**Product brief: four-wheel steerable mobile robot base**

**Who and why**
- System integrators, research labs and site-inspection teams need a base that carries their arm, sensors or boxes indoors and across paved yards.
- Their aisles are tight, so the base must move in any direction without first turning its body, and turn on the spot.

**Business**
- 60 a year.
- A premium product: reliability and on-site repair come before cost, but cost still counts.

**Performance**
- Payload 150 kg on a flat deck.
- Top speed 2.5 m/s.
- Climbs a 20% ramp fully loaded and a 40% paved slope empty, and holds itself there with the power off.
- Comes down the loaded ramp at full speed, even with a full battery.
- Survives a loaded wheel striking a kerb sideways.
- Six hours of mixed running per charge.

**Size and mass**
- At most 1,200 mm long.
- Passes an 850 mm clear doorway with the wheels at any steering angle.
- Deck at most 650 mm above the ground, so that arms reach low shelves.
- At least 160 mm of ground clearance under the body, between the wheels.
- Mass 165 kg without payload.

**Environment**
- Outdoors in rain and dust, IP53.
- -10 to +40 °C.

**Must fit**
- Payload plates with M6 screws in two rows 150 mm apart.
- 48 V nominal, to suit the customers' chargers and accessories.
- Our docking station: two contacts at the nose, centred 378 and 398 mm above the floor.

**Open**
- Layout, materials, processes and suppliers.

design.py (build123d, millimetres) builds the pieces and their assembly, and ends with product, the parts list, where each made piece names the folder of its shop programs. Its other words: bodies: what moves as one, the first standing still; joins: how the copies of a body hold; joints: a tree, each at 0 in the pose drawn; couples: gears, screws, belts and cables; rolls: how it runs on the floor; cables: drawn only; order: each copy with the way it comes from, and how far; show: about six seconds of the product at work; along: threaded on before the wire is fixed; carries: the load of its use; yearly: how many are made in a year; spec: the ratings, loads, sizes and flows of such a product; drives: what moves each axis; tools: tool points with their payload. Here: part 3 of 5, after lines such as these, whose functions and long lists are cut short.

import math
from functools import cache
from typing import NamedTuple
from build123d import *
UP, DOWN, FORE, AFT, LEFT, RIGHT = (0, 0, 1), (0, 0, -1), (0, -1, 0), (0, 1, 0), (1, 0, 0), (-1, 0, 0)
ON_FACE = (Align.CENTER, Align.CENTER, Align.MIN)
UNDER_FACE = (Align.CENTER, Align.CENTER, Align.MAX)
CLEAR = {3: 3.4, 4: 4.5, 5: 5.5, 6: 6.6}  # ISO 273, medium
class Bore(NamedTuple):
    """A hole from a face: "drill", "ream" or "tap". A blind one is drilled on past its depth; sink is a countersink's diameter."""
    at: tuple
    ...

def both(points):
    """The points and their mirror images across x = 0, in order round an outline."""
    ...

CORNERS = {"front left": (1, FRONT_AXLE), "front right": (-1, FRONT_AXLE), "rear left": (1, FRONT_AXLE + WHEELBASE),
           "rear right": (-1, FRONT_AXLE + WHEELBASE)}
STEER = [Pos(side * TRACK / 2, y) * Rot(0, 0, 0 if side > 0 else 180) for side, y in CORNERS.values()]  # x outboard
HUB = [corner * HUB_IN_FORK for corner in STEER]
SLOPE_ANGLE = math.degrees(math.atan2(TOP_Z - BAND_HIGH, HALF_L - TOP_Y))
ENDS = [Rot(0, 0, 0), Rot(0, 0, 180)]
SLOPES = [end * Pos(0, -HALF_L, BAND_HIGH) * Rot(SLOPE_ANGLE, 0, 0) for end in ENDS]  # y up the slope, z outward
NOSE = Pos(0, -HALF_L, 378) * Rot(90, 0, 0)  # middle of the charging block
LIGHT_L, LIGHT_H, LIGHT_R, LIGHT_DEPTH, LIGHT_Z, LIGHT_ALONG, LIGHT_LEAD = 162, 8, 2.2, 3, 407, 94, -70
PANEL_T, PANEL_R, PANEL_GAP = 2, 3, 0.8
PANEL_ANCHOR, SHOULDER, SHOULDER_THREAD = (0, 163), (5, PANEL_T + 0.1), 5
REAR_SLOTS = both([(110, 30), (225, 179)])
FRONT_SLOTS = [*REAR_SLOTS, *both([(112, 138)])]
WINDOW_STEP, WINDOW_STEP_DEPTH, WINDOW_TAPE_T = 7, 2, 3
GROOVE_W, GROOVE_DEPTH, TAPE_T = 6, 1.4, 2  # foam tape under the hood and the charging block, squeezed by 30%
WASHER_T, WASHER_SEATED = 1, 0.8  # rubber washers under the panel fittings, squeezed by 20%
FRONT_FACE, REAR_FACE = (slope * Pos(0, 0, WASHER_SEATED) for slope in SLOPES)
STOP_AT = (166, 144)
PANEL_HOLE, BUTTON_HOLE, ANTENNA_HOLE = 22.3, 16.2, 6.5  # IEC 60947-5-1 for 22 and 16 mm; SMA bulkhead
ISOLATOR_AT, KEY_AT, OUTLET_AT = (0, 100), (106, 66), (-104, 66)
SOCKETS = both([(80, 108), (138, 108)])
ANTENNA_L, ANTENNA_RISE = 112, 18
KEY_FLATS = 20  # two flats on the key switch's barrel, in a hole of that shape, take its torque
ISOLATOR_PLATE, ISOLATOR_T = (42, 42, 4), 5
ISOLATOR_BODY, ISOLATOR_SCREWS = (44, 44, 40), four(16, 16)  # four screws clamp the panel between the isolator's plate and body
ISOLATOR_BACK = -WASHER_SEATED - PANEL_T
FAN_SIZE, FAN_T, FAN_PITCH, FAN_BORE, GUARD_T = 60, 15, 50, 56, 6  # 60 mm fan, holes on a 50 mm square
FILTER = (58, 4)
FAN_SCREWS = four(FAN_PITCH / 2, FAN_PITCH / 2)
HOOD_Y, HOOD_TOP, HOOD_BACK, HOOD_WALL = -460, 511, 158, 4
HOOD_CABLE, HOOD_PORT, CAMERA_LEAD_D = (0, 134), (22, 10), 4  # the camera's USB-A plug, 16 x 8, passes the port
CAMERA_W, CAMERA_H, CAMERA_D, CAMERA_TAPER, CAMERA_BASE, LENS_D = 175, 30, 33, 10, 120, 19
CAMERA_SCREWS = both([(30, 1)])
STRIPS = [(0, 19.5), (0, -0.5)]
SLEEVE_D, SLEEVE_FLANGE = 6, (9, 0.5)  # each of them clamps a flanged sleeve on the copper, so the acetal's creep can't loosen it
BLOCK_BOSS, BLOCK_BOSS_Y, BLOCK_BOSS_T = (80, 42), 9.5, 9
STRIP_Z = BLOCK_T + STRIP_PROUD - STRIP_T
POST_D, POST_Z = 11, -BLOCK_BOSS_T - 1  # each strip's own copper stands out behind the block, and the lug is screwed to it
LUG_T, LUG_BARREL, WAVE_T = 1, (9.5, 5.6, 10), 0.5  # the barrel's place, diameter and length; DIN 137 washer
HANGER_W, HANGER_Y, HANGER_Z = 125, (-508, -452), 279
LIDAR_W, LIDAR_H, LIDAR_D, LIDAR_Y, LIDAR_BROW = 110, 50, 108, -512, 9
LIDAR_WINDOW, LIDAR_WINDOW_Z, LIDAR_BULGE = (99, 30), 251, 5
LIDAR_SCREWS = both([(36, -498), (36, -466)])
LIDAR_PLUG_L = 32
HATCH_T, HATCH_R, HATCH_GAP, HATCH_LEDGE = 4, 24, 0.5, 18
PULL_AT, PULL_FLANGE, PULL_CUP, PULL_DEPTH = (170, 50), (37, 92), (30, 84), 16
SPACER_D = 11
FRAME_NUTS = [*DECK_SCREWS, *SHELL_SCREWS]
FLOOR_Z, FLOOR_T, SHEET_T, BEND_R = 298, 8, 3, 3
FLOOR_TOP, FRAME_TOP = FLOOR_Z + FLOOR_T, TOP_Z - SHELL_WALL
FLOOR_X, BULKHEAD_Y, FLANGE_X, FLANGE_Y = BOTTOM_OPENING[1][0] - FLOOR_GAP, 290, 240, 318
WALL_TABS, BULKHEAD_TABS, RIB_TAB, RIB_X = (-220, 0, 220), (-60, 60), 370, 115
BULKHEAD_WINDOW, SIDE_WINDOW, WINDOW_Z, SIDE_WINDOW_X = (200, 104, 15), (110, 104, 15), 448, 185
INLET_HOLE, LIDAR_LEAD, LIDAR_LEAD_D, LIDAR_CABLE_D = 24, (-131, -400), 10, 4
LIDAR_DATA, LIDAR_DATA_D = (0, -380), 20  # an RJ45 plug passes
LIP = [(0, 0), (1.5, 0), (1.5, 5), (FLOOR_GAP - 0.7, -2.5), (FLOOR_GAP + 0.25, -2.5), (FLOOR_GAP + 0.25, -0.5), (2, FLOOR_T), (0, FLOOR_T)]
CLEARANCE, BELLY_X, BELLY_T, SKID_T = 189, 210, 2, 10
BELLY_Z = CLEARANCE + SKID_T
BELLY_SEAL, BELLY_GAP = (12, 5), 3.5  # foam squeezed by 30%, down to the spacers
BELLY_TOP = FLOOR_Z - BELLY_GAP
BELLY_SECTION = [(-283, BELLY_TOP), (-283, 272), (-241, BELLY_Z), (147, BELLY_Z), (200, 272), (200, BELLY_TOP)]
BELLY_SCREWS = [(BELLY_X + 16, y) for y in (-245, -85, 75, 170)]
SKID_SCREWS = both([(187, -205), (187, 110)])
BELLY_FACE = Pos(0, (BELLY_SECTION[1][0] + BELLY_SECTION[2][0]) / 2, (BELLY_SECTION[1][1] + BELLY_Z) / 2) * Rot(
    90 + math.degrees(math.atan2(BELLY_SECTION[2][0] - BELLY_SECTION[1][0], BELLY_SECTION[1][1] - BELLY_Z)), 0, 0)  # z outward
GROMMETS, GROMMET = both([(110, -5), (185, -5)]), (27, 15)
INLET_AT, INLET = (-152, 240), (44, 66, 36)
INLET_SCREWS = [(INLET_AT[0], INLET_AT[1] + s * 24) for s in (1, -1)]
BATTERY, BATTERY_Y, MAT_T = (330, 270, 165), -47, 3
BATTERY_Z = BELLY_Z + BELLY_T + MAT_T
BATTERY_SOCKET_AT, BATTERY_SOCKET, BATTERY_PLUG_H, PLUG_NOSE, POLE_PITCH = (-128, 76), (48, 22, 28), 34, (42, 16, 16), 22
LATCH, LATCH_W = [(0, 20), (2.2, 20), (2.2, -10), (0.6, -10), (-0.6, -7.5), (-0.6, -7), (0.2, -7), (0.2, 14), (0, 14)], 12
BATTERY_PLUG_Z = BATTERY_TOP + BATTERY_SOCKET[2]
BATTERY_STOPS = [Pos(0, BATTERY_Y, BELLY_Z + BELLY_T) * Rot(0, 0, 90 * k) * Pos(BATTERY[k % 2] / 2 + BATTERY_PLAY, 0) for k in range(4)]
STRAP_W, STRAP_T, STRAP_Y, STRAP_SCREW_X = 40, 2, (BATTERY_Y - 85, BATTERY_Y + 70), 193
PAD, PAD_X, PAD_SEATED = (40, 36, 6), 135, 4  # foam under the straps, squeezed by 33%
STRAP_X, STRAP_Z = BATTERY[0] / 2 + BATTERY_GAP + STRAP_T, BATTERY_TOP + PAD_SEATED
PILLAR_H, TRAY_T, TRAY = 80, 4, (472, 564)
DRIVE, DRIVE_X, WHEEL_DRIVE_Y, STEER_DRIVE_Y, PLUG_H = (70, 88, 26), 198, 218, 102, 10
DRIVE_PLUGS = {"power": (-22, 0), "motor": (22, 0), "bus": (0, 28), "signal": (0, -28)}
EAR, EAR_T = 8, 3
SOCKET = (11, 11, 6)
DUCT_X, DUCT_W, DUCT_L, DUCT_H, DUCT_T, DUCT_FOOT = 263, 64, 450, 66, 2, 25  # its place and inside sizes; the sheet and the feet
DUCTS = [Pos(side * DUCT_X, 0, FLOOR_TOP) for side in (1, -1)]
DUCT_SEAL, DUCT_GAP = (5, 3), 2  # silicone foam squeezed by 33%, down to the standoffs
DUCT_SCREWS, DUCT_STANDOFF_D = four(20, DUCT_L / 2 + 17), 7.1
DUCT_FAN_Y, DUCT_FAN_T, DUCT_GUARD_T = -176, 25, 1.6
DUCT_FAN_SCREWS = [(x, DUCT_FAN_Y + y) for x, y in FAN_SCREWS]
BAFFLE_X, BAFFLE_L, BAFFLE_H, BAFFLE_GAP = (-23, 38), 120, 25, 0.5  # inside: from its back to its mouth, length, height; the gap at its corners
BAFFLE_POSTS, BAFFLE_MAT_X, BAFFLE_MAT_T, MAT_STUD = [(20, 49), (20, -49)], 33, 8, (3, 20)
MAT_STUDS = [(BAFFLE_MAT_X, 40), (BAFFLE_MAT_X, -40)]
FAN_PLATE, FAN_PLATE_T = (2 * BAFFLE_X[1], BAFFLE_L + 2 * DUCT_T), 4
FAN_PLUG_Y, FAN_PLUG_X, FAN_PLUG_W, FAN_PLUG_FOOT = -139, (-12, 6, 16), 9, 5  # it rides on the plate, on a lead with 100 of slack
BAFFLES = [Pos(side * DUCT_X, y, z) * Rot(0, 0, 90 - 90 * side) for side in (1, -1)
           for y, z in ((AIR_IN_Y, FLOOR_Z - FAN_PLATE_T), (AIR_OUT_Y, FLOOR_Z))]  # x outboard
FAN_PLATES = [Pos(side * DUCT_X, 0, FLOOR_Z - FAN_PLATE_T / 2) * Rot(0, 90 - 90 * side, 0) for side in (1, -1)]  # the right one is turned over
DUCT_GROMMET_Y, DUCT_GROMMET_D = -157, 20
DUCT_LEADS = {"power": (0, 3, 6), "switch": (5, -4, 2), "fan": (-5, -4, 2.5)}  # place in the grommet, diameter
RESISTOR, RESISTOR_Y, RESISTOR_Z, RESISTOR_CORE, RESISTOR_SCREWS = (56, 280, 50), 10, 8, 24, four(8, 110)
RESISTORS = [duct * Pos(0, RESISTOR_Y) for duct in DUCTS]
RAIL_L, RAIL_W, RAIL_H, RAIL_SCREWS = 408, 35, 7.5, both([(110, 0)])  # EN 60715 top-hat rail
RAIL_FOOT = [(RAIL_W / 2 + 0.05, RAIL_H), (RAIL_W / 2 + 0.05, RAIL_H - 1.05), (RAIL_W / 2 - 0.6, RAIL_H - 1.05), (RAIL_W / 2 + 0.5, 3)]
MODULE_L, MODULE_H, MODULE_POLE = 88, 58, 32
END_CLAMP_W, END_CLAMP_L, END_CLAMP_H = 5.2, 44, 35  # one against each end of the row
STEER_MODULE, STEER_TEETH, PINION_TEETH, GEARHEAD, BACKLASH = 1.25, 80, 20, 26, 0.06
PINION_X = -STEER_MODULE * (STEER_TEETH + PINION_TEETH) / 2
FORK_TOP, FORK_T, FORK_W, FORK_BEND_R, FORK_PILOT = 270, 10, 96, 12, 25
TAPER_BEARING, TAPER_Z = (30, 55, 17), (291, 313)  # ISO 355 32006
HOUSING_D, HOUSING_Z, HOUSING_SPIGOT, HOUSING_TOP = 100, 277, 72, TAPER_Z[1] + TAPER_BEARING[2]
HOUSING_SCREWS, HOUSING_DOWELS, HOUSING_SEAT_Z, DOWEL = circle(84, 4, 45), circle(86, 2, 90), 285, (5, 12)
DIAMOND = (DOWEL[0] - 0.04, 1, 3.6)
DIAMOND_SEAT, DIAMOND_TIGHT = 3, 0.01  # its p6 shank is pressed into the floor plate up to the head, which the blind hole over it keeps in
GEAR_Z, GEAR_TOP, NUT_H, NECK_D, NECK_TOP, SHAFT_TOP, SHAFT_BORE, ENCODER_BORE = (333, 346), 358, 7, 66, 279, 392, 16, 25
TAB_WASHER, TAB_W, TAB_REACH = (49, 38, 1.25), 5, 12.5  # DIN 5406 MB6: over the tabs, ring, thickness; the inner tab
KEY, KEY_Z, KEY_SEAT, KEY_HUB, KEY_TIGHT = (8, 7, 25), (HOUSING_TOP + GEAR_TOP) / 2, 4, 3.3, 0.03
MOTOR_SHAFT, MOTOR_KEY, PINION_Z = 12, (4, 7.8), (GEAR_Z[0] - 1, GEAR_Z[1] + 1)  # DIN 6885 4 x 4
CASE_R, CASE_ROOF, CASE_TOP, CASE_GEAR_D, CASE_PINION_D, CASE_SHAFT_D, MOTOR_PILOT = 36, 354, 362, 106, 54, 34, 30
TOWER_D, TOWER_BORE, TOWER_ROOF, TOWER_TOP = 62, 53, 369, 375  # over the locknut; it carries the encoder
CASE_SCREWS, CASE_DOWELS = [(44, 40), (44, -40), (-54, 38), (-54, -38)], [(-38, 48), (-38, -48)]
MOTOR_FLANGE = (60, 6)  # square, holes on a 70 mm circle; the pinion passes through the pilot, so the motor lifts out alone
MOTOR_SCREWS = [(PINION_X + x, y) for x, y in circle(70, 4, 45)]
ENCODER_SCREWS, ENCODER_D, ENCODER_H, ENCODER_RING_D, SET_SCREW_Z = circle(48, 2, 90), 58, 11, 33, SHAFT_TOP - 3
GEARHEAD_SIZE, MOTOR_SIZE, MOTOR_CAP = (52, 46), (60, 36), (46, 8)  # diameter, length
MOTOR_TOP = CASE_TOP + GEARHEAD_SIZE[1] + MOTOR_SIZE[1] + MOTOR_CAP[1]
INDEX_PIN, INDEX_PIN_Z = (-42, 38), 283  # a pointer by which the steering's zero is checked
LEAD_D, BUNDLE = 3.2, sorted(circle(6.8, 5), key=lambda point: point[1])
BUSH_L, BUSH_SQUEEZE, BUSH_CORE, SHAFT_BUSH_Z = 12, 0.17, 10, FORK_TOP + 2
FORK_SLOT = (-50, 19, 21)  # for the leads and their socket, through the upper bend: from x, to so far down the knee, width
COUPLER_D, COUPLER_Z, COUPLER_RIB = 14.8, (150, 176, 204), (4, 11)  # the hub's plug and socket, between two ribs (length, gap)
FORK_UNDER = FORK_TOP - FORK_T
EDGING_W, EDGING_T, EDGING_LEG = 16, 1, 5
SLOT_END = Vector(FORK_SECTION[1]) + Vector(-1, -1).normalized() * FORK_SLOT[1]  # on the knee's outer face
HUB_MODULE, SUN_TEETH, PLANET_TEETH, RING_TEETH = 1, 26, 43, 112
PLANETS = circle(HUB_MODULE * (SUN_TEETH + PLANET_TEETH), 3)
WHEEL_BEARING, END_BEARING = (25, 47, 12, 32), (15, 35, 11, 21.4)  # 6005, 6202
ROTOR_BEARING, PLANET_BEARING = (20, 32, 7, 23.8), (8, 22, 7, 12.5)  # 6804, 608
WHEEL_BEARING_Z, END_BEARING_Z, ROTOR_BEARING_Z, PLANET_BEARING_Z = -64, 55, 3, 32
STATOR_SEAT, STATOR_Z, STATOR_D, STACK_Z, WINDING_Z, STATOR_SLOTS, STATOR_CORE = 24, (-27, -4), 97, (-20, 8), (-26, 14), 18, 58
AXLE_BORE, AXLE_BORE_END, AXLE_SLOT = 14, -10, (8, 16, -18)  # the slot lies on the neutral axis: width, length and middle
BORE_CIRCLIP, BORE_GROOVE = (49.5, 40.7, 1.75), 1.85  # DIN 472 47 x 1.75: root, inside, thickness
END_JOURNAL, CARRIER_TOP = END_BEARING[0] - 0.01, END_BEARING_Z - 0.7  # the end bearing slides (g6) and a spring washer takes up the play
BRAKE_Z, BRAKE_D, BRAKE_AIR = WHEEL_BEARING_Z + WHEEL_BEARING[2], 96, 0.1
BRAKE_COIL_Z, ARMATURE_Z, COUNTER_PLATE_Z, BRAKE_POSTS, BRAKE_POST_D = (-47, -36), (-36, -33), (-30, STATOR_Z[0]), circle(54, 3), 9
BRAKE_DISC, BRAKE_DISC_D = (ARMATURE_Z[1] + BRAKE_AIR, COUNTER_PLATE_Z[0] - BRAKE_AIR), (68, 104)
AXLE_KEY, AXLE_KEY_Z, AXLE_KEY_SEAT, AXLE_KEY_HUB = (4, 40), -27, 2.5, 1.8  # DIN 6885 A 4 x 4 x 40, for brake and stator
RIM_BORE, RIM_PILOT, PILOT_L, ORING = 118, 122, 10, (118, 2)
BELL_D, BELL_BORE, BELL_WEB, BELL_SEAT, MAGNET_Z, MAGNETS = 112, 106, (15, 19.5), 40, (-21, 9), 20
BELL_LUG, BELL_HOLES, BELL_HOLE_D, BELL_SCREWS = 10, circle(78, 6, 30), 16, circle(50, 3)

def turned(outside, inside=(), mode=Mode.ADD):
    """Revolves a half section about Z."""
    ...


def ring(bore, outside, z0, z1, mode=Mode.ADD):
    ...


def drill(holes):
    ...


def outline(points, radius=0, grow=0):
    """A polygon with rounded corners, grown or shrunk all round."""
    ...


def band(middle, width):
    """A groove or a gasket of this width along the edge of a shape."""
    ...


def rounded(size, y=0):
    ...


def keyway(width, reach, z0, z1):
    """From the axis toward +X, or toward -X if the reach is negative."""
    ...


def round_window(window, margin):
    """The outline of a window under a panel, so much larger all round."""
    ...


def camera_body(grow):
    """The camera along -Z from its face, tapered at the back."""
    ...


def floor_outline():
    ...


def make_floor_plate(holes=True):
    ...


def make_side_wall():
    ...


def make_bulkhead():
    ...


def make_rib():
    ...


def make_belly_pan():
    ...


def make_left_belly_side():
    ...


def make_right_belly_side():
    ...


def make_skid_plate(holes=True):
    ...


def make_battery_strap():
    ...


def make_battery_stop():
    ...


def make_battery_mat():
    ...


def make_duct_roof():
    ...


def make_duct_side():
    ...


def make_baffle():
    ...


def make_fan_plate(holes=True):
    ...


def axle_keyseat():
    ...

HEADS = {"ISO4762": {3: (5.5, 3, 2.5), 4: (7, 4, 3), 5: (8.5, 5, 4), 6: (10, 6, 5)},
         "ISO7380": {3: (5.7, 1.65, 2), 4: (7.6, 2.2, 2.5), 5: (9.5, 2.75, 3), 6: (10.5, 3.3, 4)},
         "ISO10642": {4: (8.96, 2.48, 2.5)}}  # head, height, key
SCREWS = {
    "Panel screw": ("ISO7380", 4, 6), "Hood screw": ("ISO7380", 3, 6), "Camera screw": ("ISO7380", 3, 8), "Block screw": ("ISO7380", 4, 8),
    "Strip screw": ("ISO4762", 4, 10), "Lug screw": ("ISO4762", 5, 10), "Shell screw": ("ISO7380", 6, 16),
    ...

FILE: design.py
@cache
def screw(name):
    standard, d, length = SCREWS[name]
    head, height, key = HEADS[standard][d]
    shapes = {"ISO4762": [(d, 0), (head, 0), (head, height, 0.1 * d)],
              "ISO7380": [(d, 0), (head, 0), (head, 0.15 * height), (0.8 * head, 0.65 * height), (1.2 * key, height)],
              "ISO10642": [(d, -height), (head, 0)]}
    with BuildPart() as bolt:
        turned([(d, -length, 0.1 * d), *shapes[standard]])
        with BuildSketch(Plane.XY.offset(shapes[standard][-1][1])):
            RegularPolygon(key / 2, 6, major_radius=False)
        extrude(amount=-0.55 * height, mode=Mode.SUBTRACT)
    return bolt.part


def make_shoulder_screw():
    head, height, key = HEADS["ISO7380"][4]
    with BuildPart() as bolt:
        turned([(4, -SHOULDER[1] - SHOULDER_THREAD, 0.4), (4, -SHOULDER[1]), (SHOULDER[0], -SHOULDER[1]), (SHOULDER[0], 0), (head, 0),
                (head, 0.15 * height), (0.8 * head, 0.65 * height), (1.2 * key, height)])
        with BuildSketch(Plane.XY.offset(height)):
            RegularPolygon(key / 2, 6, major_radius=False)
        extrude(amount=-0.55 * height, mode=Mode.SUBTRACT)
    return bolt.part


@cache
def tube(bore, outside, z0, z1):
    """Inserts, standoffs, sleeves, bearing rings and encoder rings."""
    with BuildPart() as part:
        ring(bore, outside, z0, z1)
    return part.part


@cache
def spun(*outside):
    with BuildPart() as part:
        turned(outside)
    return part.part


@cache
def nut(d, flats, height):
    with BuildPart() as part:
        with BuildSketch():
            RegularPolygon(flats / 2, 6, major_radius=False)
            Circle(d / 2, mode=Mode.SUBTRACT)
        extrude(amount=height)
    return part.part


def inner_ring(size):
    return tube(size[0], size[3], 0, size[2])


def outer_ring(size):
    return tube(size[3] + 0.2, size[1], 0, size[2])


def make_clinch_nut():
    with BuildPart() as part:
        turned([(8.7, -0.9), (8.7, 0), (11, 0), (11, 4)], [(6, -0.9), (6, 4)])
    return part.part


def make_diamond_pin():
    """Its shank stands in the floor plate, and its two lands lie along X, across the line to the round dowel"""
    length, (head, land, waist) = DOWEL[1], DIAMOND
    with BuildPart() as pin:
        turned([(head, 0), (head, length / 2, 0.5)])
        with BuildSketch():
            Polygon(*both([(0, -waist / 2), (head / 2, -land / 2), (head / 2, land / 2), (0, waist / 2)]), align=None)
        extrude(amount=length / 2, mode=Mode.INTERSECT)
        turned([(DIAMOND_SEAT + DIAMOND_TIGHT, -length / 2, 0.3), (DIAMOND_SEAT + DIAMOND_TIGHT, 0)])
    return pin.part


def make_strip_sleeve():
    (flange, thickness), length = SLEEVE_FLANGE, BLOCK_BOSS_T + STRIP_Z
    with BuildPart() as sleeve:
        turned([(flange, -thickness), (flange, 0), (SLEEVE_D, 0), (SLEEVE_D, length, 0.2)], [(CLEAR[4], -thickness), (CLEAR[4], length)])
    return sleeve.part


def make_pillar(d=6, flats=10, height=PILLAR_H):
    with BuildPart() as part:
        with BuildSketch():
            RegularPolygon(flats / 2, 6, major_radius=False)
        extrude(amount=height)
        ring(0, d, -FLOOR_T, 0)
        ring(0, d, height - 2 * d, height, Mode.SUBTRACT)
    return part.part


def make_bearing_cone():
    bore, _, width = TAPER_BEARING
    with BuildPart() as cone:
        turned([(44, 0), (44, 1), (51, 1), (44, width)], [(bore, 0), (bore, width)])
    return cone.part


def make_bearing_cup():
    _, outside, width = TAPER_BEARING
    with BuildPart() as cup:
        turned([(outside, 4), (outside, width)], [(49.8, 4), (44.1, width)])
    return cup.part


@cache
def lip_seal(bore, outside, width):
    with BuildPart() as seal:
        ring(bore, outside, 0, width)
        ring(bore + 3, outside - 3, 2, width, Mode.SUBTRACT)
    return seal.part


def make_o_ring():
    with BuildPart() as seal:
        Torus((ORING[0] + ORING[1]) / 2, ORING[1] / 2)
    return seal.part


def circlip(root, outside, thickness):
    with BuildPart() as clip:
        with BuildSketch():
            with Locations((-0.8, 0)):
                Circle(outside / 2 - 0.8)
            with Locations((root / 2 + 1.5, 0)):
                RectangleRounded(5, 10, 2)
            Circle(root / 2, mode=Mode.SUBTRACT)
            Rectangle(outside, 2, align=(Align.MIN, Align.CENTER), mode=Mode.SUBTRACT)
            with Locations((root / 2 + 2, 3), (root / 2 + 2, -3)):
                Circle(0.9, mode=Mode.SUBTRACT)
        extrude(amount=thickness)
    return clip.part


def make_bore_circlip():
    root, inside, thickness = BORE_CIRCLIP
    with BuildPart() as clip:
        with BuildSketch():
            Circle(root / 2)
            with Locations((1, 0)):
                Circle(inside / 2 + 1, mode=Mode.SUBTRACT)
            with Locations((inside / 2, 0)):
                RectangleRounded(6, 18, 2)
            Rectangle(root, 7, align=(Align.MIN, Align.CENTER), mode=Mode.SUBTRACT)
            Circle(root / 2, mode=Mode.INTERSECT)
            with Locations((inside / 2, 6.3), (inside / 2, -6.3)):
                Circle(1.25, mode=Mode.SUBTRACT)
        extrude(amount=thickness)
    return clip.part


def make_floor_seal():
    """Its lip follows the shell as that grows and shrinks"""
    with BuildPart() as seal:
        sweep(Plane.XZ * Pos(FLOOR_X, FLOOR_Z) * outline(LIP), Pos(0, 0, FLOOR_Z) * floor_outline().wire())
    return seal.part


def make_belly_seal():
    """Stuck under the floor plate, over the belly's rim"""
    rim = both([(BELLY_X + 4, BELLY_SECTION[0][0] + BELLY_T / 2), (BELLY_X + 4, BELLY_SECTION[-1][0] - BELLY_T / 2)])
    with BuildPart() as seal:
        with BuildSketch(Plane.XY.offset(FLOOR_Z)):
            add(outline(rim, grow=BELLY_SEAL[0] / 2))
            add(outline(rim, grow=-BELLY_SEAL[0] / 2), mode=Mode.SUBTRACT)
        extrude(amount=-BELLY_SEAL[1])
    return seal.part


def make_duct_seal():
    """Stuck on the floor plate, under a duct's sides and feet"""
    with BuildPart() as seal:
        extrude(band(rounded((DUCT_W + DUCT_T, DUCT_L + 16, DUCT_SEAL[0])), DUCT_SEAL[0]), DUCT_SEAL[1], dir=UP)
    return seal.part


def lead_bush(bore):
    """A split rubber sleeve at its free size, for a hub's leads in a bore"""
    with BuildPart() as bush:
        ring(0, round(BUSH_CORE + (bore - BUSH_CORE) / (1 - BUSH_SQUEEZE), 1), 0, BUSH_L)
        drill([Bore((x, y, 0), UP, LEAD_D, BUSH_L) for x, y in BUNDLE])
    return bush.part


def make_hood_bush():
    """Split, and at its free size"""
    with BuildPart() as bush:
        with BuildSketch(Plane.XY.offset(-CAMERA_D - 1)):
            SlotOverall(HOOD_PORT[0] + 1, HOOD_PORT[1] + 1)
            Circle(CAMERA_LEAD_D / 2, mode=Mode.SUBTRACT)
        extrude(amount=-HOOD_WALL)
    return bush.part


def tape(middle, groove, thickness):
    """Foam tape for a groove of this width, at its free thickness"""
    with BuildPart() as gasket:
        extrude(band(middle, groove - 1), thickness, dir=UP)
    return gasket.part


def window_tape(window):
    return tape(round_window(window, WINDOW_STEP / 2), GROOVE_W, WINDOW_TAPE_T)


def make_battery_pad():
    with BuildPart() as foam:
        Box(*PAD, align=UNDER_FACE)
    return foam.part


def round_grommet(hole, grip, bore):
    with BuildPart() as grommet:
        turned([(hole + 3, -1.5), (hole + 3, 0), (hole, 0), (hole, grip), (hole + 1.4, grip), (hole + 1.4, grip + 1.5)],
               [(bore, -1.5), (bore, grip + 1.5)] if bore else ())
    return grommet.part


def make_duct_grommet():
    with BuildPart() as grommet:
        add(round_grommet(DUCT_GROMMET_D, DUCT_T, 0))
        drill([Bore((x, y, -1.5), UP, d, DUCT_T + 3) for x, y, d in DUCT_LEADS.values()])
    return grommet.part


def edging(window, grip):
    """Rubber channel round a window that cables pass"""
    width, height, radius = window
    with BuildPart() as trim:
        for z, length, lip in ((-1.5, 1.5, 1.5), (0, grip, 0), (grip, 1.5, 0.7)):
            with BuildSketch(Plane.XY.offset(z)):
                RectangleRounded(width + 2 * lip, height + 2 * lip, radius + lip)
                RectangleRounded(width - 3, height - 3, radius - 1.5, mode=Mode.SUBTRACT)
            extrude(amount=length)
    return trim.part


def make_fork_edging():
    """Stuck under the fork, and turned up into the pilot bore and the slot"""
    with BuildPart() as strip:
        for grow, mode in ((EDGING_T, Mode.ADD), (0, Mode.SUBTRACT)):
            with BuildSketch(Plane.XY.offset(FORK_UNDER - grow)):
                Rectangle(grow - FORK_SLOT[0], EDGING_W, align=(Align.MAX, Align.CENTER))
                Circle(FORK_PILOT / 2 - grow, mode=Mode.SUBTRACT)
            extrude(amount=EDGING_LEG + grow, mode=mode)
        fillet(strip.edges().group_by(Axis.Z)[0].filter_by(Axis.X, reverse=True), 0.9 * EDGING_T)
    return strip.part


def make_knee_edging():
    """Stuck over the lower end of the fork's slot"""
    legs = [SLOT_END + Vector(side, -1).normalized() * EDGING_LEG for side in (-1, 1)]
    with BuildPart() as strip:
        with BuildSketch(Plane.XZ):
            add(outline([(p.X, p.Y) for p in (legs[0], SLOT_END, legs[1], legs[1] + Vector(1, 1).normalized() * EDGING_T,
                                              SLOT_END + Vector(0, math.sqrt(2) * EDGING_T), legs[0] + Vector(-1, 1).normalized() * EDGING_T)]))
        extrude(amount=EDGING_W / 2, both=True)
        fillet(strip.edges().sort_by(Axis.Z)[-1], EDGING_T)
    return strip.part


def make_hub_plug():
    with BuildPart() as plug:
        turned([(COUPLER_D, COUPLER_Z[0], 0.5), (COUPLER_D, COUPLER_Z[1], 0.5), (11, COUPLER_Z[1]), (11, COUPLER_Z[1] + 10, 0.5)])
        keyway(2, 6, COUPLER_Z[1], COUPLER_Z[1] + 10)
    return plug.part


def make_hub_socket():
    with BuildPart() as socket:
        turned([(COUPLER_D, COUPLER_Z[1], 0.5), (COUPLER_D, COUPLER_Z[2], 0.5)], [(11.1, COUPLER_Z[1], 0.5), (11.1, COUPLER_Z[1] + 10.5)])
        with Locations((4.5, 0, COUPLER_Z[1] + 1)):  # its key
            Box(3, 1.8, 9.5, align=ON_FACE)
    return socket.part


def make_charge_lug():
    x, d, length = LUG_BARREL
    with BuildPart() as lug:
        with BuildSketch(Pos(x / 2, 0)):
            SlotCenterToCenter(x, 10)
        extrude(amount=LUG_T)
        ring(0, 5.3, 0, LUG_T, Mode.SUBTRACT)
        with Locations((x, 0)):
            Cylinder(d / 2, length, align=ON_FACE)
    return lug.part


def make_spring_washer():
    """Bowed; it stands 0.2 higher than its gap."""
    radius, rise, thickness = 10.5, END_BEARING_Z - CARRIER_TOP - 0.1, 0.3
    with BuildPart() as washer:
        with BuildSketch(Plane.XZ):
            with BuildLine():
                for z in (0, thickness):
                    ThreePointArc((-radius - 0.1, z), (0, z + rise), (radius + 0.1, z))
                for x in (-radius - 0.1, radius + 0.1):
                    Line((x, 0), (x, thickness))
            make_face()
        extrude(amount=radius + 1, both=True)
        ring(END_BEARING[0] + 0.2, 2 * radius, -1, 2, Mode.INTERSECT)
    return washer.part


def make_key():
    with BuildPart() as key:
        with BuildSketch(Plane.YZ):
            SlotOverall(KEY[2], KEY[0], rotation=90)
        extrude(amount=KEY[1])
    return key.part


def make_axle_key():
    with BuildPart() as key:
        extrude(axle_keyseat(), -AXLE_KEY[0])
    return key.part

def make_locknut():
    with BuildPart() as locknut:
        turned([(38, 0), (45, 1.5), (45, NUT_H)], [(TAPER_BEARING[0], 0), (TAPER_BEARING[0], NUT_H)])
        with PolarLocations(22.5, 4):
            Box(4, 5, NUT_H, align=ON_FACE, mode=Mode.SUBTRACT)
    return locknut.part


def make_tab_washer():
    """The inner tab lies in the shaft's slot; of the 13 outer ones, the first is bent up into the tightened nut."""
    over_tabs, rim, thickness = TAB_WASHER
    with BuildPart() as washer:
        with BuildSketch():
            Circle(rim / 2)
            with Locations(*(Rot(0, 0, 360 * k / 13) for k in range(13))):
                Rectangle(over_tabs / 2, TAB_W - 0.2, align=(Align.MIN, Align.CENTER))
            with Locations((over_tabs / 2, 0)):
                Rectangle(5, TAB_W, mode=Mode.SUBTRACT)
            Circle(TAPER_BEARING[0] / 2 + 0.1, mode=Mode.SUBTRACT)
            with Locations((-TAB_REACH, 0)):
                Rectangle(4, TAB_W, align=(Align.MAX, Align.CENTER))
        extrude(amount=thickness)
        with Locations(((over_tabs - 5 - thickness) / 2, 0)):
            Box(thickness, TAB_W - 0.2, 5, align=ON_FACE)
    return washer.part


# ================================================================ bought: motors, brakes and encoders
SHAFT_END = PINION_Z[0] + 0.5  # short of the pinion's face, so that the washer clamps
ENCODER_LEAD = (-2.2, -23)  # through the stator's web


def make_steering_motor():
    motor_z = CASE_TOP + GEARHEAD_SIZE[1]
    cap_z = motor_z + MOTOR_SIZE[1]
    with BuildPart() as motor:
        turned([(MOTOR_PILOT - 0.03, CASE_TOP - 3), (MOTOR_PILOT - 0.03, CASE_TOP), (GEARHEAD_SIZE[0], CASE_TOP), (GEARHEAD_SIZE[0], motor_z),
                (MOTOR_SIZE[0], motor_z, 1), (MOTOR_SIZE[0], cap_z, 2), (MOTOR_CAP[0], cap_z), (MOTOR_CAP[0], MOTOR_TOP, 1)],
               [(MOTOR_SHAFT + 0.1, CASE_TOP - 3), (MOTOR_SHAFT + 0.1, CASE_TOP + 20)])
        with BuildSketch(Plane.XY.offset(CASE_TOP)):
            RectangleRounded(MOTOR_FLANGE[0], MOTOR_FLANGE[0], 4)
            Circle(MOTOR_PILOT / 2, mode=Mode.SUBTRACT)
        extrude(amount=MOTOR_FLANGE[1])
        drill([Bore((x - PINION_X, y, CASE_TOP), UP, CLEAR[4], MOTOR_FLANGE[1]) for x, y in MOTOR_SCREWS])
    return motor.part


def make_steering_motor_shaft():
    with BuildPart() as shaft:
        turned([(MOTOR_SHAFT, SHAFT_END, 0.5), (MOTOR_SHAFT, CASE_TOP + 20)])
        ring(0, MOTOR_SHAFT + 3, PINION_Z[1], CASE_TOP - 4)
        with Locations((MOTOR_KEY[1] / 2, 0, GEAR_Z[0])):
            Box(MOTOR_KEY[1] - 0.4, MOTOR_KEY[0], GEAR_Z[1] - GEAR_Z[0], align=ON_FACE)
        ring(0, 4, SHAFT_END, SHAFT_END + 10, Mode.SUBTRACT)  # DIN 332 D M4
    return shaft.part


def make_steering_encoder_ring():
    with BuildPart() as collar:
        ring(ENCODER_BORE, ENCODER_RING_D, TOWER_TOP + 1, SHAFT_TOP)
        drill([Bore((0, 0, SET_SCREW_Z), LEFT, 3, ENCODER_RING_D)])
    return collar.part


def make_steering_encoder():
    with BuildPart() as encoder:
        ring(ENCODER_RING_D + 0.2, ENCODER_D, TOWER_TOP, TOWER_TOP + ENCODER_H)
        drill([Bore((x, y, TOWER_TOP), UP, CLEAR[3], ENCODER_H) for x, y in ENCODER_SCREWS])
    return encoder.part


def stator_teeth():
    with BuildSketch(Plane.XY.offset(STACK_Z[0]), mode=Mode.PRIVATE) as teeth:
        with PolarLocations(39, STATOR_SLOTS):
            Rectangle(16, 6.5)
    return teeth.sketch


def make_stator():
    with BuildPart() as stator:
        with BuildSketch(Plane.XY.offset(STACK_Z[0])):
            Circle(STATOR_D / 2)
            Circle(STATOR_D / 2 - 2.5, mode=Mode.SUBTRACT)
            with PolarLocations(STATOR_D / 2, STATOR_SLOTS, 180 / STATOR_SLOTS):
                Rectangle(8, 2.5, mode=Mode.SUBTRACT)
        extrude(amount=STACK_Z[1] - STACK_Z[0])
        extrude(stator_teeth(), STACK_Z[1] - STACK_Z[0])
        ring(STATOR_CORE, STATOR_CORE + 9, STACK_Z[0] - 4, STACK_Z[1])
        ring(STATOR_SEAT, STATOR_CORE + 1, STATOR_Z[1] - 5, STATOR_Z[1])
        ring(STATOR_SEAT, 34, *STATOR_Z)
        with Locations((0, -9, STATOR_Z[0])):  # for the leads
            Box(AXLE_SLOT[0] + 1, 18, AXLE_BORE_END - STATOR_Z[0], align=ON_FACE, mode=Mode.SUBTRACT)
        keyway(AXLE_KEY[0], -STATOR_SEAT / 2 - AXLE_KEY_HUB, *STATOR_Z)
        drill([Bore((*ENCODER_LEAD, STATOR_Z[1]), DOWN, 7, 5)])
    return stator.part


def make_winding():
    with BuildPart() as winding:
        turned([(91, WINDING_Z[0], 3), (91, WINDING_Z[1], 3)], [(STATOR_CORE + 9, WINDING_Z[0], 3), (STATOR_CORE + 9, WINDING_Z[1], 3)])
        extrude(stator_teeth(), STACK_Z[1] - STACK_Z[0], mode=Mode.SUBTRACT)
    return winding.part


def make_magnet_ring():
    with BuildPart() as magnets:
        with BuildSketch(Plane.XY.offset(MAGNET_Z[0])):
            Circle(BELL_BORE / 2 - 0.05)
            Circle(STATOR_D / 2 + 0.6, mode=Mode.SUBTRACT)
            with PolarLocations(STATOR_D / 2, MAGNETS):
                Rectangle(6, 2, mode=Mode.SUBTRACT)
        extrude(amount=MAGNET_Z[1] - MAGNET_Z[0])
    return magnets.part


def make_brake():
    """The magnet body with its coil and springs, the hub and the three posts."""
    with BuildPart() as brake:
        turned([(WHEEL_BEARING[3], BRAKE_Z), (WHEEL_BEARING[3], BRAKE_COIL_Z[0]), (BRAKE_D, BRAKE_COIL_Z[0], 1), (BRAKE_D, BRAKE_COIL_Z[1]),
                (36, BRAKE_COIL_Z[1]), (36, COUNTER_PLATE_Z[0])], [(STATOR_SEAT, BRAKE_Z), (STATOR_SEAT, COUNTER_PLATE_Z[0])])
        with Locations(*((x, y, BRAKE_COIL_Z[1]) for x, y in BRAKE_POSTS)):
            Cylinder(BRAKE_POST_D / 2, COUNTER_PLATE_Z[0] - BRAKE_COIL_Z[1], align=ON_FACE)
        with Locations(*((x, y, COUNTER_PLATE_Z[0]) for x, y in BRAKE_POSTS)):  # riveted in the counter plate
            Cone(2.5, 4, COUNTER_PLATE_Z[1] - COUNTER_PLATE_Z[0], align=ON_FACE)
        keyway(AXLE_KEY[0], -STATOR_SEAT / 2 - AXLE_KEY_HUB, BRAKE_Z, STATOR_Z[0])
    return brake.part


def make_brake_armature():
    """Drawn pulled in, with the disc free."""
    with BuildPart() as armature:
        ring(38, BRAKE_D, *ARMATURE_Z)
        drill([Bore((x, y, ARMATURE_Z[0]), UP, BRAKE_POST_D + 0.1, ARMATURE_Z[1] - ARMATURE_Z[0]) for x, y in BRAKE_POSTS])
    return armature.part


def make_brake_counter_plate():
    with BuildPart() as plate:
        ring(STATOR_SEAT, BRAKE_D, *COUNTER_PLATE_Z)
        with Locations(*((x, y, COUNTER_PLATE_Z[0]) for x, y in BRAKE_POSTS)):
            Cone(2.5, 4, COUNTER_PLATE_Z[1] - COUNTER_PLATE_Z[0], align=ON_FACE, mode=Mode.SUBTRACT)
        keyway(AXLE_KEY[0], -STATOR_SEAT / 2 - AXLE_KEY_HUB, *COUNTER_PLATE_Z)
    return plate.part


def make_brake_disc():
    with BuildPart() as disc:
        with BuildSketch(Plane.XY.offset(BRAKE_DISC[0])):
            Circle(BRAKE_DISC_D[1] / 2)
            for turn in (0, 90):
                Rectangle(BELL_D - 2, BELL_LUG - 0.1, rotation=turn)
            Circle(BRAKE_DISC_D[0] / 2, mode=Mode.SUBTRACT)
        extrude(amount=BRAKE_DISC[1] - BRAKE_DISC[0])
    return disc.part


# ================================================================ bought: sensors, lights and panel fittings
def make_camera():
    with BuildPart() as camera:
        add(camera_body(0))
        chamfer(camera.edges().group_by(Axis.Z)[-1], 1)
        drill([*(Bore((s * CAMERA_BASE / 2, 0, 0), DOWN, LENS_D, 2) for s in (1, -1)),
               *(Bore((x, y, -CAMERA_D), UP, 3, 6) for x, y in CAMERA_SCREWS)])
    return camera.part


def make_camera_lens():
    return spun((LENS_D, -2), (LENS_D, 0), (LENS_D - 3, 0), (10, -1.2), (7, -0.6))


def lidar_plan(back):
    """The lidar from above; its bowed front lies so far back."""
    with BuildSketch(mode=Mode.PRIVATE) as plan:
        with BuildLine():
            edge = LIDAR_Y + LIDAR_BULGE + back
            ThreePointArc((LIDAR_W / 2, edge), (0, LIDAR_Y + back), (-LIDAR_W / 2, edge))
            Polyline((-LIDAR_W / 2, edge), (-LIDAR_W / 2, LIDAR_Y + LIDAR_D), (LIDAR_W / 2, LIDAR_Y + LIDAR_D), (LIDAR_W / 2, edge))
        make_face()
    return plan.sketch


@cache
def make_lidar_window():
    with BuildPart() as window:
        with BuildSketch(Plane.XZ.offset(-LIDAR_Y)):
            with Locations((0, LIDAR_WINDOW_Z)):
                RectangleRounded(*LIDAR_WINDOW, 2)
        extrude(amount=-2 * LIDAR_BULGE)
        extrude(lidar_plan(0), HANGER_Z, dir=UP, mode=Mode.INTERSECT)
        extrude(lidar_plan(2), HANGER_Z, dir=UP, mode=Mode.SUBTRACT)
    return window.part


def make_lidar():
    base = HANGER_Z - LIDAR_H
    with BuildPart() as lidar:
        extrude(Plane.XY.offset(base) * lidar_plan(0), LIDAR_H, dir=UP)
        split(bisect_by=Plane((0, LIDAR_Y, HANGER_Z - LIDAR_BROW), z_dir=(0, 1, -1)))
        add(make_lidar_window(), mode=Mode.SUBTRACT)
        drill([Bore((x, y, base), UP, d, depth) for x, y in LIDAR_SCREWS for d, depth in ((CLEAR[4], LIDAR_H), (8, LIDAR_H - 23))])
    return lidar.part


def make_lidar_plug():
    with BuildPart() as plug:
        Box(15, 12, 21, align=ON_FACE)
        with Locations((0, 0, 4), (0, 0, 15)):
            Box(17, 14, 3, align=ON_FACE)
        ring(0, 10, 21, LIDAR_PLUG_L)
    return plug.part


def make_fan(thickness=FAN_T):
    with BuildPart() as fan:
        with BuildSketch():
            RectangleRounded(FAN_SIZE, FAN_SIZE, 4)
            Circle(FAN_BORE / 2 + 0.5, mode=Mode.SUBTRACT)
            with Locations(*FAN_SCREWS):
                Circle(2.15, mode=Mode.SUBTRACT)
            Circle(12)
        extrude(amount=-thickness)
        with Locations((0, 0, -thickness)):
            Box(FAN_SIZE - 1, 3, 2, align=ON_FACE)
        with Locations((0, 0, -6)), PolarLocations(19, 7):
            Box(16, 11, 1, rotation=(40, 0, 0))
    return fan.part


def make_fan_guard():
    with BuildPart() as guard:
        with BuildSketch():
            RectangleRounded(FAN_SIZE, FAN_SIZE, 2)
            Circle(FAN_BORE / 2 - 1, mode=Mode.SUBTRACT)
        extrude(amount=GUARD_T)
        with BuildSketch(Plane.XY.offset(GUARD_T)):
            for radius in (22, 15.5, 9):
                Circle(radius)
                Circle(radius - 2.5, mode=Mode.SUBTRACT)
            for angle in (45, -45):
                Rectangle(FAN_BORE, 2.5, rotation=angle)
        extrude(amount=FILTER[1] - GUARD_T)
        ring(0, FILTER[0], 0, FILTER[1], Mode.SUBTRACT)
        drill([Bore((x, y, GUARD_T), DOWN, CLEAR[4], GUARD_T, sink=9) for x, y in FAN_SCREWS])
    return guard.part


def make_duct_guard():
    """Lies on a duct's fan, and keeps the slack of its lead out of the blades"""
    with BuildPart() as guard:
        with BuildSketch():
            RectangleRounded(FAN_SIZE, FAN_SIZE, 4)
            Circle(FAN_BORE / 2, mode=Mode.SUBTRACT)
            Circle(20.5)
            Circle(19.5, mode=Mode.SUBTRACT)
            Circle(12)
            for angle in (45, -45):
                Rectangle(FAN_SIZE, 1.5, rotation=angle)
            with Locations(*FAN_SCREWS):
                Circle(CLEAR[4] / 2, mode=Mode.SUBTRACT)
        extrude(amount=DUCT_GUARD_T)
    return guard.part


def make_baffle_mat():
    """Knitted wire, which bears the hot air; its pores are finer than the resistor's gaps"""
    with BuildPart() as mat:
        with Locations((BAFFLE_MAT_X, 0)):
            Box(BAFFLE_MAT_T, BAFFLE_L, BAFFLE_H, align=UNDER_FACE)
        fillet(mat.edges().filter_by(Axis.X).group_by(Axis.Z)[0], DUCT_T)
        drill([Bore((x, y, -BAFFLE_H), UP, MAT_STUD[0], MAT_STUD[1] - DUCT_T) for x, y in MAT_STUDS])
    return mat.part


def fan_plug_nose(play):
    """One corner is cut off, as the key."""
    return Plane.YZ.offset(FAN_PLUG_X[1]) * Pos(0, FAN_PLUG_W / 2) * outline([(3, -3), (3, 1), (1, 3), (-3, 3), (-3, -3)], grow=play)


def make_fan_socket():
    """On the fan's own lead; its split foot snaps into the fan plate"""
    with BuildPart() as socket:
        turned([(FAN_PLUG_FOOT - 1, -FAN_PLATE_T - 3), (FAN_PLUG_FOOT + 1, -FAN_PLATE_T), (FAN_PLUG_FOOT, -FAN_PLATE_T), (FAN_PLUG_FOOT, 0)])
        Box(2, FAN_PLUG_W, 2 * FAN_PLATE_T, align=UNDER_FACE, mode=Mode.SUBTRACT)
        with Locations((sum(FAN_PLUG_X[:2]) / 2, 0)):
            Box(FAN_PLUG_X[1] - FAN_PLUG_X[0], FAN_PLUG_W, FAN_PLUG_W, align=ON_FACE)
        extrude(fan_plug_nose(0.05), 9, dir=RIGHT, mode=Mode.SUBTRACT)
    return socket.part


def make_fan_plug():
    with BuildPart() as plug:
        with Locations((sum(FAN_PLUG_X[1:]) / 2, 0, FAN_PLUG_W / 2)):
            Box(FAN_PLUG_X[2] - FAN_PLUG_X[1], FAN_PLUG_W - 1, FAN_PLUG_W - 1)
        extrude(fan_plug_nose(0), 8, dir=RIGHT)
    return plug.part


def make_light_strip():
    with BuildPart() as strip:
        with BuildSketch(Plane.XY.offset(-LIGHT_DEPTH)):
            RectangleRounded(LIGHT_L - 0.4, LIGHT_H - 0.4, LIGHT_R)
        extrude(amount=LIGHT_DEPTH + 0.5)
    return strip.part


BARREL, SMALL_BARREL, STUD = (22, 30), (16, 26), (6, 10)  # thread and length behind the panel's face


def make_stop_button():
    return spun((BARREL[0], -BARREL[1]), (BARREL[0], 0), (25, 0), (25, 4, 0.5))


def make_stop_cap():
    with BuildPart() as cap:
        turned([(27, 4, 0.5), (27, 10, 0.5), (25, 10), (25, 12), (30, 12, 0.5), (30, 21)])
        fillet(cap.edges().group_by(Axis.Z)[-1], 5)
    return cap.part


def isolator_plate():
    with BuildSketch(mode=Mode.PRIVATE) as plate:
        RectangleRounded(*ISOLATOR_PLATE)
        with Locations(*ISOLATOR_SCREWS):
            Circle(CLEAR[3] / 2, mode=Mode.SUBTRACT)
    return plate.sketch


def make_isolator():
    with BuildPart() as isolator:
        extrude(isolator_plate(), ISOLATOR_T)
        ring(0, BARREL[0], -BARREL[1], 0)
        ring(0, 6.03, ISOLATOR_T, 14)  # its spindle
    return isolator.part


def make_isolator_gasket():
    with BuildPart() as gasket:
        extrude(isolator_plate(), WASHER_T)
        ring(0, PANEL_HOLE, 0, WASHER_T, Mode.SUBTRACT)
    return gasket.part


def make_isolator_body():
    with BuildPart() as body:
        with Locations((0, 0, ISOLATOR_BACK)):
            Box(*ISOLATOR_BODY, align=UNDER_FACE)
        fillet(body.edges().filter_by(Axis.Z), 4)
        ring(0, PANEL_HOLE, -BARREL[1] - 1, 0, Mode.SUBTRACT)
        drill([Bore((x, y, ISOLATOR_BACK), DOWN, 3, 10) for x, y in ISOLATOR_SCREWS])
    return body.part


def make_isolator_knob():
    with BuildPart() as knob:
        turned([(34, ISOLATOR_T), (34, 11, 1)])
        with BuildSketch(Plane.XY.offset(11)):
            SlotOverall(34, 9)
        extrude(amount=10)
        ring(0, 6, ISOLATOR_T, 14.5, Mode.SUBTRACT)
    return knob.part


def make_key_switch():
    with BuildPart() as switch:
        turned([(BARREL[0], -BARREL[1]), (BARREL[0], 0), (30, 0), (30, 14, 2)])
        with Locations((0, 0, 14)):
            Box(2, 10, 3, align=UNDER_FACE, mode=Mode.SUBTRACT)
        with GridLocations(KEY_FLATS + 2, 0, 2, 1):
            Box(2, BARREL[0], BARREL[1], align=UNDER_FACE, mode=Mode.SUBTRACT)
    return switch.part


def make_socket():
    with BuildPart() as socket:
        turned([(BARREL[0], -BARREL[1]), (BARREL[0], 0), (34, 0), (34, 3), (29, 3), (29, 9, 1.5)])
        with BuildSketch(Plane.XY.offset(9)):
            SlotOverall(16, 6)
        extrude(amount=2)
    return socket.part


def make_push_button():
    return spun((SMALL_BARREL[0], -SMALL_BARREL[1]), (SMALL_BARREL[0], 0), (18, 0), (18, 2, 0.8), (13, 2), (13, 3, 0.4))


def make_antenna():
    knuckle = 18
    with BuildPart() as antenna:
        turned([(STUD[0], -STUD[1]), (STUD[0], 0), (13, 0), (13, 8), (10, 9), (10, knuckle)])
        with Locations((0, 0, knuckle)):
            Cylinder(7, 11, rotation=(0, 90, 0))
            add(spun((9.6, 0), (9.6, 40), (7, 48), (6, ANTENNA_L, 1.5)), rotation=(90 - SLOPE_ANGLE - ANTENNA_RISE, 0, 0))
    return antenna.part


def make_hatch_pull():
    with BuildPart() as pull:
        with BuildSketch():
            RectangleRounded(*PULL_FLANGE, 2)
        extrude(amount=1.5)
        with BuildSketch():
            RectangleRounded(*PULL_CUP, 2)
        extrude(amount=-PULL_DEPTH)
        with Locations((0, 0, -HATCH_T - 0.05)):  # barbs
            Box(PULL_CUP[0] + 1.4, 30, 2, align=UNDER_FACE)
        with Locations((0, 0, 2 - PULL_DEPTH)):
            Box(PULL_CUP[0] - 4, PULL_CUP[1] - 4, PULL_DEPTH - 3, align=ON_FACE, mode=Mode.SUBTRACT)
            with Locations((-4, 0)):
                Box(PULL_CUP[0] - 12, PULL_CUP[1] - 4, PULL_DEPTH, align=ON_FACE, mode=Mode.SUBTRACT)
    return pull.part


def make_blind_grommet():
    with BuildPart() as grommet:
        for z, height, lip in ((0, 1.5, 3), (-BELLY_T, BELLY_T, 0), (-BELLY_T - 1.5, 1.5, 1.4)):
            with BuildSketch(Plane.XY.offset(z)):
                SlotOverall(GROMMET[0] + lip, GROMMET[1] + lip, rotation=90)
            extrude(amount=height)
    return grommet.part


INLET_MOUTH, INLET_POLES, INLET_POLE = (-INLET[0] / 2, 0, -INLET[2] / 2 - 3), [(0, 10), (0, -10)], (8, 15, 16)  # it faces outboard
INLET_PILOT = (3, 12)  # between the poles: a pin of the charger's plug opens a switch in this hole, before the poles meet


def make_charge_inlet():
    with BuildPart() as inlet:
        Box(*INLET, align=UNDER_FACE)
        fillet(inlet.edges().filter_by(Axis.Z), 3)
        with Locations(INLET_MOUTH), Locations(*INLET_POLES):
            Box(*INLET_POLE, mode=Mode.SUBTRACT)
        drill([Bore(INLET_MOUTH, LEFT, *INLET_PILOT), *(Bore((x - INLET_AT[0], y - INLET_AT[1], 0), DOWN, 4, 10) for x, y in INLET_SCREWS)])
    return inlet.part


def make_inlet_cap():
    with BuildPart() as cap:
        with BuildSketch(Plane(INLET_MOUTH, x_dir=AFT, z_dir=RIGHT)):
            RectangleRounded(44, 24, 4)
        extrude(amount=3)
        with Locations(INLET_MOUTH), Locations(*INLET_POLES):
            Box(INLET_POLE[0] / 2 - 1, *INLET_POLE[1:], align=(Align.MIN, Align.CENTER, Align.CENTER))
    return cap.part


# ================================================================ bought: battery and electrics
def plug_nose(play):
    """One corner is cut off, so that the plug fits one way only."""
    with BuildSketch(mode=Mode.PRIVATE) as nose:
        Rectangle(PLUG_NOSE[0] + 2 * play, PLUG_NOSE[1] + 2 * play)
        chamfer(nose.vertices().sort_by_distance(PLUG_NOSE[:2])[0], 5)
    return nose.sketch


def make_battery():
    socket = Pos(BATTERY_SOCKET_AT[0], BATTERY_SOCKET_AT[1] - BATTERY_Y, BATTERY[2])
    with BuildPart() as battery:
        Box(*BATTERY, align=ON_FACE)
        fillet(battery.edges().filter_by(Axis.Z), 8)
        with Locations(socket):
            Box(*BATTERY_SOCKET, align=ON_FACE)
        extrude(socket * Pos(0, 0, BATTERY_SOCKET[2]) * plug_nose(0.1), -PLUG_NOSE[2] - 1, mode=Mode.SUBTRACT)
        with Locations(socket * Pos(0, BATTERY_SOCKET[1] / 2, BATTERY_SOCKET[2] + LATCH[5][1] + 0.1)):  # the latch's notch
            Box(LATCH_W + 1, 1.6, 4, align=UNDER_FACE, mode=Mode.SUBTRACT)
    return battery.part


def make_battery_plug():
    with BuildPart() as plug:
        Box(*BATTERY_SOCKET[:2], BATTERY_PLUG_H, align=ON_FACE)
        fillet(plug.edges().filter_by(Axis.Z), 3)
        extrude(plug_nose(0), -PLUG_NOSE[2])
        chamfer(plug.edges().group_by(Axis.Z)[0], 1)
        extrude(Plane.YZ * Pos(BATTERY_SOCKET[1] / 2, 0) * outline(LATCH), LATCH_W / 2, both=True)
    return plug.part


@cache
def eared_box(size, sockets=(), fins=0):
    """A cased unit that is screwed down by an ear at each end."""
    width, length, height = size
    with BuildPart() as box:
        Box(*size, align=ON_FACE)
        fillet(box.edges().filter_by(Axis.Z), 2)
        if fins:
            with Locations((0, 0, height)), GridLocations(8, 0, fins, 1):
                Box(4, length, 6, align=UNDER_FACE, mode=Mode.SUBTRACT)
        for x, y in sockets:
            with Locations((x, y, height)):
                Box(*SOCKET[:2], 2 * SOCKET[2])
        Box(width - 8, length + 2 * EAR + 2, EAR_T, align=ON_FACE)
        drill([Bore((0, s * (length + EAR) / 2, 0), UP, CLEAR[4], EAR_T) for s in (1, -1)])
    return box.part


def make_servo_drive():
    with BuildPart() as drive:
        add(eared_box(DRIVE))
        for x, y in DRIVE_PLUGS.values():
            with Locations((x, y, DRIVE[2])):
                Box(*((14, 30) if x else (28, 10)), PLUG_H, align=ON_FACE)
    return drive.part


def make_braking_resistor():
    width, length, height = RESISTOR
    with BuildPart() as resistor:
        with BuildSketch(Plane.XZ):
            Rectangle(width, height, align=(Align.CENTER, Align.MIN))
            with Locations((0, height / 2)), GridLocations(width, 7, 2, 7):  # the gaps between its fins
                Rectangle(width - RESISTOR_CORE, 5, mode=Mode.SUBTRACT)
        extrude(amount=length / 2, both=True)
        drill([Bore((x, y, 0), UP, 4, 11) for x, y in RESISTOR_SCREWS])
    return resistor.part


def make_rail():
    with BuildPart() as rail:
        with BuildSketch(Plane.YZ):
            Polygon(*both([(13.5, 0), (13.5, RAIL_H - 1), (RAIL_W / 2, RAIL_H - 1), (RAIL_W / 2, RAIL_H), (12.5, RAIL_H), (12.5, 1)]), align=None)
        extrude(amount=RAIL_L / 2, both=True)
        drill([Bore((x, y, 0), UP, CLEAR[4], 1) for x, y in RAIL_SCREWS])
    return rail.part


@cache
def rail_module(width):
    """A unit that clips on the rail, with a row of terminals at each end."""
    half, top = MODULE_L / 2, RAIL_H + MODULE_H
    with BuildPart() as unit:
        with BuildSketch(Plane.YZ):
            Polygon(*both([*RAIL_FOOT, (half, 3), (half, top), (22.5, top), (22.5, top + 8)]), align=None)
        extrude(amount=width / 2, both=True)
    return unit.part


def make_end_clamp():
    """It bites into the rail's edges and keeps the units from creeping along it."""
    with BuildPart() as clamp:
        with BuildSketch(Plane.YZ):
            Polygon(*both([*RAIL_FOOT, (END_CLAMP_L / 2, 3), (END_CLAMP_L / 2, END_CLAMP_H)]), align=None)
        extrude(amount=END_CLAMP_W / 2, both=True)
    return clamp.part


# ================================================================ assembly
FLIP = Rot(180, 0, 0)
SIDES = [side for side, _ in CORNERS.values()]
PANEL_FIXINGS = [slope * Pos(*p) for slope, slots in zip(SLOPES, (FRONT_SLOTS, REAR_SLOTS)) for p in (PANEL_ANCHOR, *slots)]
PANEL_SLOTS = [slope * Pos(*p) for slope, slots in zip(SLOPES, (FRONT_SLOTS, REAR_SLOTS)) for p in slots]
FRONT_STEP, REAR_STEP = (slope * Pos(0, 0, -PANEL_T - WINDOW_STEP_DEPTH) for slope in SLOPES)
STOPS = [FRONT_FACE * Pos(*STOP_AT), REAR_FACE * Pos(-STOP_AT[0], STOP_AT[1])]
REAR_SOCKETS = [REAR_FACE * Pos(*p) for p in (*SOCKETS, OUTLET_AT)]
ISOLATOR, KEY_SWITCH = REAR_FACE * Pos(*ISOLATOR_AT), REAR_FACE * Pos(*KEY_AT)
BARRELS = [*STOPS, KEY_SWITCH, *REAR_SOCKETS]
BULKHEAD_FACES = [end * Pos(0, BULKHEAD_Y, 0) * Rot(-90, 0, 0) * Rot(0, 0, 180) for end in ENDS]  # y up, z toward the end of the robot
PLANET_PLACES = [hub * Pos(*p) for hub in HUB for p in PLANETS]
PLANET_TURNS = [Rot(0, 0, 360 * k / len(PLANETS) * (1 + SUN_TEETH / PLANET_TEETH)) for _ in HUB for k in range(len(PLANETS))]  # into mesh
POSTS = [NOSE * Pos(*p, POST_Z) * FLIP for p in STRIPS]  # z inward
MOTORS = [corner * Pos(PINION_X, 0) for corner in STEER]
PINION_TURN = Rot(0, 0, 180 / PINION_TEETH)
TAPERS = [corner * place for corner in STEER for place in (Pos(0, 0, TAPER_Z[0]), Pos(0, 0, HOUSING_TOP) * FLIP)]
ROTOR_BEARINGS = [hub * Pos(0, 0, ROTOR_BEARING_Z + k * ROTOR_BEARING[2]) for hub in HUB for k in (0, 1)]
DIAMOND_PINS = [corner * place for corner in STEER for place in (Pos(*HOUSING_DOWELS[1], FLOOR_Z) * FLIP, Pos(*CASE_DOWELS[1], FLOOR_TOP))]
INDEX_PINS = [corner * Pos(INDEX_PIN[0], -side * INDEX_PIN[1]) for corner, side in zip(STEER, SIDES)]


def each(places, part, points=((0, 0),), z=0, turn=Location()):
    """Copies of a part at the same points of several frames."""
    return [place * Pos(x, y, z) * turn * part for place in places for x, y in points]


if __name__ == "__main__":
    home = [Location()]
    dowel = spun((DOWEL[0], 0, 0.5), (DOWEL[0], DOWEL[1], 0.5))
    assembly = Compound(children=[
        Location() * make_floor_plate(),  # Floor plate-1
        *each(ENDS, make_side_wall()),  # Side wall
        *each(ENDS, make_bulkhead()),  # Bulkhead
        *each(ENDS, make_rib(), both([(RIB_X, 0)])),  # Rib
        *each(home, make_clinch_nut(), FRAME_NUTS, FRAME_TOP - SHEET_T, FLIP),  # Clinch nut
        Location() * make_floor_seal(),  # Floor seal-1

        Location() * make_belly_seal(),  # Belly seal-1
        Pos(*LIDAR_LEAD, FLOOR_Z) * round_grommet(LIDAR_LEAD_D, FLOOR_T, LIDAR_CABLE_D),  # Floor grommet-1
        Pos(*LIDAR_DATA, FLOOR_Z) * round_grommet(LIDAR_DATA_D, FLOOR_T, LIDAR_CABLE_D),  # Data grommet-1
        *each(BULKHEAD_FACES, edging(BULKHEAD_WINDOW, SHEET_T), [(0, WINDOW_Z)]),  # Middle edging
        *each(BULKHEAD_FACES, edging(SIDE_WINDOW, SHEET_T), both([(SIDE_WINDOW_X, WINDOW_Z)])),  # Side edging
        Location() * make_belly_pan(),  # Belly pan-1
        Location() * make_left_belly_side(),  # Left belly side-1
        Location() * make_right_belly_side(),  # Right belly side-1
        Location() * make_skid_plate(),  # Skid plate-1
        *each(home, screw("Skid screw"), SKID_SCREWS, BELLY_Z + BELLY_T),  # Skid screw
        *each([BELLY_FACE], make_blind_grommet(), GROMMETS),  # Blind grommet
        *each(home, tube(CLEAR[6], SPACER_D, BELLY_TOP, FLOOR_Z), both(BELLY_SCREWS)),  # Belly spacer
        *each(home, screw("Belly screw"), both(BELLY_SCREWS), BELLY_TOP - BELLY_T, FLIP),  # Belly screw
        Pos(*INLET_AT, FLOOR_Z) * make_charge_inlet(),  # Charge inlet-1
        Pos(*INLET_AT, FLOOR_Z) * make_inlet_cap(),  # Inlet cap-1
        *each(home, screw("Inlet screw"), INLET_SCREWS, FLOOR_TOP),  # Inlet screw
        Pos(0, BATTERY_Y, BATTERY_Z - MAT_T) * make_battery_mat(),  # Battery mat-1
        Pos(0, BATTERY_Y, BATTERY_Z) * make_battery(),  # Battery-1
        Pos(*BATTERY_SOCKET_AT, BATTERY_PLUG_Z) * make_battery_plug(),  # Battery plug-1
        *each(BATTERY_STOPS, make_battery_stop()),  # Battery stop
        *each(home, make_battery_strap(), [(0, y) for y in STRAP_Y]),  # Battery strap
        *each([Pos(0, y) for y in STRAP_Y], make_battery_pad(), both([(PAD_X, 0)]), STRAP_Z),  # Battery pad
        *each(home, screw("Strap screw"), both([(STRAP_SCREW_X, y) for y in STRAP_Y]), FLOOR_TOP + STRAP_T),  # Strap screw

        *each(RESISTORS, tube(CLEAR[4], 10, 0, RESISTOR_Z), RESISTOR_SCREWS),  # Resistor spacer
        *each(RESISTORS, make_braking_resistor(), z=RESISTOR_Z),  # Braking resistor
        *each(RESISTORS, screw("Resistor screw"), RESISTOR_SCREWS, -FLOOR_T, FLIP),  # Resistor screw
        *each(FAN_PLATES, make_fan_plate()),  # Fan plate
        *each(DUCTS, make_fan(DUCT_FAN_T), [(0, DUCT_FAN_Y)], -FLOOR_T, FLIP),  # Duct fan
        *each(DUCTS, make_duct_guard(), [(0, DUCT_FAN_Y)], DUCT_FAN_T - FLOOR_T),  # Duct guard
        *each(DUCTS, screw("Duct fan screw"), DUCT_FAN_SCREWS, DUCT_FAN_T + DUCT_GUARD_T - FLOOR_T),  # Duct fan screw
        *each(DUCTS, make_fan_socket(), [(0, FAN_PLUG_Y)], -FLOOR_T),  # Fan socket
        *each(DUCTS, make_fan_plug(), [(0, FAN_PLUG_Y)], -FLOOR_T),  # Fan plug
        *each(BAFFLES, make_pillar(4, 7, BAFFLE_H), BAFFLE_POSTS, turn=FLIP),  # Baffle post
        *each(BAFFLES, make_baffle()),  # Baffle
        *each(BAFFLES, spun((MAT_STUD[0], 0), (*MAT_STUD, 0.35)), MAT_STUDS, -BAFFLE_H - DUCT_T),  # Mat stud
        *each(BAFFLES, make_baffle_mat()),  # Baffle mat
        *each(BAFFLES, screw("Baffle screw"), BAFFLE_POSTS, -BAFFLE_H - DUCT_T, FLIP),  # Baffle screw
        *each(DUCTS, make_duct_seal()),  # Duct seal
        *each(DUCTS, make_duct_roof()),  # Duct roof
        *each(DUCTS, make_duct_side(), both([((DUCT_W + DUCT_T) / 2, 0)])),  # Duct side
        *each(DUCTS, tube(4, DUCT_STANDOFF_D, 0, DUCT_GAP + DUCT_T), DUCT_SCREWS, DUCT_GAP + DUCT_T, FLIP),  # Duct standoff
